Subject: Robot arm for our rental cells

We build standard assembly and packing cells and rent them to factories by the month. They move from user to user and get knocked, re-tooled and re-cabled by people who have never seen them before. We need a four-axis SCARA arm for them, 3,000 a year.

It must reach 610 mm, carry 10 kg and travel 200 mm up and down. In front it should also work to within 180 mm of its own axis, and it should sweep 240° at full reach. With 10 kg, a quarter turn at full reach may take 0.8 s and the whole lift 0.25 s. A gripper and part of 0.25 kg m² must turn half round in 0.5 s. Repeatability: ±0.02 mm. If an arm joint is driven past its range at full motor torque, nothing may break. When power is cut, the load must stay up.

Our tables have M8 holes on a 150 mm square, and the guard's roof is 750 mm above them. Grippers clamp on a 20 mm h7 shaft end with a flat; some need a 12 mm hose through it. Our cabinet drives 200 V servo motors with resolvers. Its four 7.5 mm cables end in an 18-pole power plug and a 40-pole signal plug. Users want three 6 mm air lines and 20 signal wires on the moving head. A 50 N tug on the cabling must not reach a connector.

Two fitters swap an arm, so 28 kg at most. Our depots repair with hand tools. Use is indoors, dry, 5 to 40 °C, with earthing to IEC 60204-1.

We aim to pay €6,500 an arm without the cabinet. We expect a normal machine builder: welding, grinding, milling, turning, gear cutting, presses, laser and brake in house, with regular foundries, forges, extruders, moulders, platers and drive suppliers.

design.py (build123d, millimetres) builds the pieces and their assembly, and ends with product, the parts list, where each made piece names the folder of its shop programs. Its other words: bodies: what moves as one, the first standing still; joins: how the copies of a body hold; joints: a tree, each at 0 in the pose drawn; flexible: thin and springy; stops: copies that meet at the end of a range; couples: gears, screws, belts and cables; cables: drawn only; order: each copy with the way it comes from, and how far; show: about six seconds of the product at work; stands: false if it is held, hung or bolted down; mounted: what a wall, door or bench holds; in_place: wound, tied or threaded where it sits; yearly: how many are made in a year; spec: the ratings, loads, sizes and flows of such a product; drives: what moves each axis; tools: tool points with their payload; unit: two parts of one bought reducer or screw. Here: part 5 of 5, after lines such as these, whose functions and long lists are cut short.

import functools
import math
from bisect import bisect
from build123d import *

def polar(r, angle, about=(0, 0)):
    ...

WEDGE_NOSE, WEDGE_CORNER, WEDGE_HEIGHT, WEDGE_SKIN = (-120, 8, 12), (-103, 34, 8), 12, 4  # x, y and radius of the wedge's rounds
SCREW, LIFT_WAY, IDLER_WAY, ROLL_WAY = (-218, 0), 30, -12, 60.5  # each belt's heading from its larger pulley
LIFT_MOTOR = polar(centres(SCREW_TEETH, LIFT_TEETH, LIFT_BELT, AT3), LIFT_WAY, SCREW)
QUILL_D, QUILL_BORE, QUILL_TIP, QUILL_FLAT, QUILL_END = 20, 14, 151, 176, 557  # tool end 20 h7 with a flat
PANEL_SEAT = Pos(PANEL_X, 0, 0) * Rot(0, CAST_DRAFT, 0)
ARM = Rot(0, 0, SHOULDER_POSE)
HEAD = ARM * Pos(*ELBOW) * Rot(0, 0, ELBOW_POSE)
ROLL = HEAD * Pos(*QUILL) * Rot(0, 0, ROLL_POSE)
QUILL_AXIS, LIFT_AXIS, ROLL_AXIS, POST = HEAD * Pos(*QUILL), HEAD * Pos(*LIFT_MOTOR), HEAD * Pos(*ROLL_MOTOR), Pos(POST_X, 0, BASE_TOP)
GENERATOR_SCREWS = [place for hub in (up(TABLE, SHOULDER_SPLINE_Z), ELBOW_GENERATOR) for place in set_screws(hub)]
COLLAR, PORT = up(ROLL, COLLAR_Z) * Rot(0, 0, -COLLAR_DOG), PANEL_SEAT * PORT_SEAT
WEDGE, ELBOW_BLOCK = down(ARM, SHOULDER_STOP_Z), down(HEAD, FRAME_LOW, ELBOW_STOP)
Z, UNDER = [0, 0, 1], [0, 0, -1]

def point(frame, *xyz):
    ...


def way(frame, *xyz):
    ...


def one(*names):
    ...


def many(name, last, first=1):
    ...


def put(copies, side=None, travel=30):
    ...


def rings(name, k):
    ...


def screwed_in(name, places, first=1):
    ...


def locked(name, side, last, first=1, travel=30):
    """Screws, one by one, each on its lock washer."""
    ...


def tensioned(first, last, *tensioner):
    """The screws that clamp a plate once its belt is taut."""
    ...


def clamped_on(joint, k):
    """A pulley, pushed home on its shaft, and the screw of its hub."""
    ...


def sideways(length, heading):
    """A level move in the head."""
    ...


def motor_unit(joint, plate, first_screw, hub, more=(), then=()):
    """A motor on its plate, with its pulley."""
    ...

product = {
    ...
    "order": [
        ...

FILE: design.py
        put("Post-1", Z), put("Harness bush-1", UNDER, 135), put("Base stay-1", UNDER, 135), put(many("Post screw", 4), UNDER, 140), put("Conduit gland-1", Z), put("Gland keeper-1", [1, 0, 0]), put(many("Keeper screw", 2), [1, 0, 0]),
        {**put("Base tie-1"), "in_place": "tied"},
        {"group": "air port", "steps": [put("Tube port-1"), put(many("Port cartridge", 3), way(PORT, 0, 0, 1), 15), put(many("Port cartridge", 6, 4), way(PORT, 0, 0, -1), 15)]},
        {"group": "rear panel", "steps": [
            put("Rear panel-1"), put("Controller connector-1", way(PANEL_SEAT, 1, 0, 0)), put("Socket bracket-1", way(PANEL_SEAT, -1, 0, 0)),
            {"put": ["Gland nut-1"], "path": [[10 * v for v in way(PANEL_SEAT, -1, 0, 0)], [60 * v for v in way(PANEL_SEAT, 0, 0, 1)]]}, put(one("Power socket", "Signal socket"), way(PANEL_SEAT, -1, 0, 0)),
            put(one("Long socket", "Short socket", "Earth screw"), way(PANEL_SEAT, 1, 0, 0)), *[put(part, way(PANEL_SEAT, -1, 0, 0)) for part in one("Earth lug", "Earth washer", "Earth nut")],
            put("@air port", way(PORT, 0, 0, -1), 20), *locked("Port", way(PORT, 0, 0, 1), 2, travel=12)]},
        put("@rear panel", way(PANEL_SEAT, 1, 0, 0), 100), put("Panel tie bar-1", way(PANEL_SEAT, 1, 0, 0)), *locked("Panel", way(PANEL_SEAT, 1, 0, 0), 4), put("Floor plate-1", UNDER), *locked("Floor", UNDER, 4),

        *[{"group": f"stop {k}", "steps": [put(f"{name} block-1"), put(f"{name} pad-1", UNDER)]} for k, name in enumerate(("Stop", "Elbow stop"), 1)],  # the pad is moulded on, not pushed on
        {"group": "inner arm", "steps": [put("Inner arm-1"), put("Arm O-ring-1", UNDER, 80), put(many("Stop insert", 3), UNDER),
                                         put("@stop 1", UNDER), put(many("Stop screw", 3), UNDER, 40), put(one("Shoulder dog", "Elbow dog"), Z, 80)]},
        put("@inner arm", Z, 90), put(many("Arm screw", 14), Z), put("Plug seal-1", Z), put("Grease plug-1", Z),
        put("Elbow ring-1", Z), put("Elbow O-ring-1", Z), put(one("Elbow flexspline", "Elbow bearing outer", "Elbow bearing inner", "Elbow circular spline"), Z),
        put(many("Elbow washer", 12), Z), put(many("Elbow screw", 12), Z, 50),
        put("Hub O-ring-1", Z), put("Outer arm-1", Z, 50), put(many("Elbow spline screw", 16), Z), put("Motor O-ring-1", Z),
        {"group": "elbow motor", "steps": [put(one("Elbow stator", "Elbow rotor", "Elbow resolver")), put("Elbow wave generator-1", UNDER), *screwed_in("Generator screw", GENERATOR_SCREWS[2:], 3)]},
        put("@elbow motor", Z, 45), put(many("Motor screw", 8, 5), Z, 85), put("@stop 2", UNDER), put(many("Stop screw", 6, 4), UNDER, 40),
        put("Home sensor-2", Z, 50), put("Sensor nut-2", Z, 40), put("Earth lug-2", Z), put("Earth washer-2", Z), put("Earth screw-2", Z), put("Roll sensor-1", UNDER), put("Sensor screw-1", UNDER),

        {"group": "quill pulley", "steps": [put("Quill pulley-1"), put("Sleeve dowel-1", UNDER)]},
        {"group": "spline unit", "steps": [
            put("Spline sleeve-1"), put(rings("Spline", 1), Z, 70), put("Spline spacer-1", Z, 65),
            put("Spline housing-1", UNDER, 65), put(rings("Spline", 2), Z), put("Wave washer-1", Z), put("Spline retainer-1", Z), put(many("Retainer screw", 4), Z),
            put(one("Spline shaft", "Spline nut"), Z, 150), put("@quill pulley", Z, 295), put(many("Pulley screw", 6), Z, 40),
            put("Quill damper-2", Z, 60), put("Quill circlip-1", Z, 45), put("Quill spacer-1", Z, 45)]},
        put("@spline unit", Z, 120), put(many("Housing screw", 4), UNDER), put("Quill damper-1", UNDER, 65), put("Collar-1", UNDER, 60),
        put("Collar screw-1", way(COLLAR, 0, 1, 0)), put("Dog nut-1", way(ROLL, 1, 0, 0)), put("Roll dog-1", way(ROLL, 1, 0, 0)),

        {"group": "idler unit", "steps": [
            put("Idler housing-1"), put(rings("Idler", 1), UNDER), put("Idler spacer-1", Z), put(rings("Idler", 2), Z), put("Pinion flange-1", Z), put("Idler shaft-1", Z, 55),
            put("Idler plate-1", UNDER, 40), put(many("Idler screw", 4), Z, 45), put("Idler key-1", way(HEAD, 1, 0, 0), 10), put("Idler wheel-1", UNDER), put("Wheel washer-1", UNDER), put("Wheel lock washer-1", UNDER), put("Wheel screw-1", UNDER),
            put("First roll belt-1", UNDER)]},
        put("@idler unit", Z, 60),

        motor_unit("Roll", "Roll motor plate-1", 13, 3), {"put": ["@Roll motor"], "path": [sideways(-7, ROLL_WAY), [0, 0, 140]]},
        motor_unit("Lift", "Motor plate-1", 9, 2, ["Lift brake"], [{"put": ["Lift belt-1"], "path": [sideways(math.dist(SCREW, LIFT_MOTOR), LIFT_WAY), [0, 0, -30]]}]), put("@Lift motor", Z, 140),
        {"group": "screw unit", "steps": [
            put(one("Ball screw", "Ball nut")), put("Bearing cover-1", UNDER, 60), put(rings("Screw", 2), UNDER, 60), put(rings("Screw", 1), UNDER, 50), put("Screw housing-1", UNDER, 60),
            put(many("Bearing cover screw", 2), Z), put("Screw lock nut-1", UNDER, 45), *clamped_on("Screw", 1),
            put("Screw damper-1", Z), put("Damper washer-1", Z), put("Damper nut-1", Z)]},
        put(many("Support dowel", 2), Z), put("@screw unit", Z, 150), put(many("Support screw", 4), Z, 120),
        {"put": ["Second roll belt-1"], "path": [[0, 0, 120], sideways(12, IDLER_WAY + 90), [0, 0, 180]]}, put("Pinion flange-2", Z), put("Wheel washer-2", Z), put("Wheel lock washer-2", Z), put("Wheel screw-2", Z),
        {"group": "holder", "steps": [put("Spline holder-1"), put(rings("Holder", 1), Z), put(rings("Holder", 2), Z), put("Holder retainer-1", Z), put(many("Holder screw", 4), Z)]},
        put("@holder", Z, 60), put("Nut spacer-1", Z), put("Quill lock nut-1", Z), put(many("Ball nut screw", 4), Z, 65),
        *tensioned(7, 10, "Eccentric-1", "Eccentric screw-1"), *tensioned(4, 6), *tensioned(1, 3),
        put("Lower cover-1", UNDER, 20), *locked("Lower cover", UNDER, 4),

        {"group": "harness bracket", "steps": [put("Harness bracket-1"), put(many("Clinch nut", 4), UNDER)]},
        put("@harness bracket", Z, 80), *locked("Bracket", Z, 4),
        {"group": "conduit plate", "steps": [put("Conduit plate-1"), put(many("Clinch nut", 8, 5), UNDER), put("Conduit gland-2", Z), put("Gland nut-2", UNDER)]},
        put("@conduit plate", Z, 80), *locked("Harness plate", Z, 2),
        *[{"put": [copy], "path": [[0, 0, rise], [80 * v for v in way(HEAD, 0, -1, 0)]]} for copy, rise in (("Head stay-1", 1.5), ("Stay washer-1", 1.5), ("Stay screw-1", 14))],
        {"group": "user plate", "steps": [put("User plate-1"), put(many("Clinch nut", 12, 9), UNDER), put(many("Union", 3) + ["Long socket-2", "Short socket-2"], Z), put(many("Union nut", 3), UNDER)]},
        put("@user plate", Z, 50), *locked("Harness plate", Z, 4, 3), *[{**put(tie_), "in_place": "tied"} for tie_ in one("Head tie", "Cable tie", "Lead tie")],
        put("Cover-1", Z, 330), put("Cover tie bar-1", Z), put(many("Cover spring washer", 8), Z), put(many("Cover screw", 6), Z), put(many("Tie bar screw", 2), Z), put("Cap-1", Z),
    ],
    "show": [
        {"move": {"shoulder": 35, "elbow": 45, "roll": -80}, "seconds": 1}, {"move": {"lift": -140}, "seconds": 0.5}, {"move": {"lift": 0}, "seconds": 0.5},
        {"move": {"shoulder": -40, "elbow": -110, "roll": 290}, "seconds": 1.8}, {"move": {"lift": -140}, "seconds": 0.5}, {"move": {"lift": 0}, "seconds": 0.5},
        {"move": {"shoulder": 0, "elbow": 0, "roll": 0}, "seconds": 1.2},
    ],
    "stands": False,
    "mounted": one("Base"),
    # The loads: a proof load over the 310 N of quill and payload lifted at 2 g, the same swung at full acceleration, and the shoulder's peak torque on the corner of its stop, with a lever of 97 mm
    "spec": {"grams": 25000, "volts": 200, "loads": [
        {"on": "Spline shaft-1", "newtons": 400, "way": UNDER, "at": point(QUILL_AXIS, 0, 0, QUILL_TIP)},
        {"on": "Spline shaft-1", "newtons": 200, "way": way(HEAD, 0, 1, 0), "at": point(QUILL_AXIS, 0, 0, QUILL_TIP)},
        {"on": "Stop block-1", "newtons": 1310, "way": way(ARM, *polar(1, 135), 0), "at": point(WEDGE, *polar(WEDGE_CORNER[2] - WEDGE_SKIN, 45, WEDGE_CORNER[:2]), 9)}]},
}
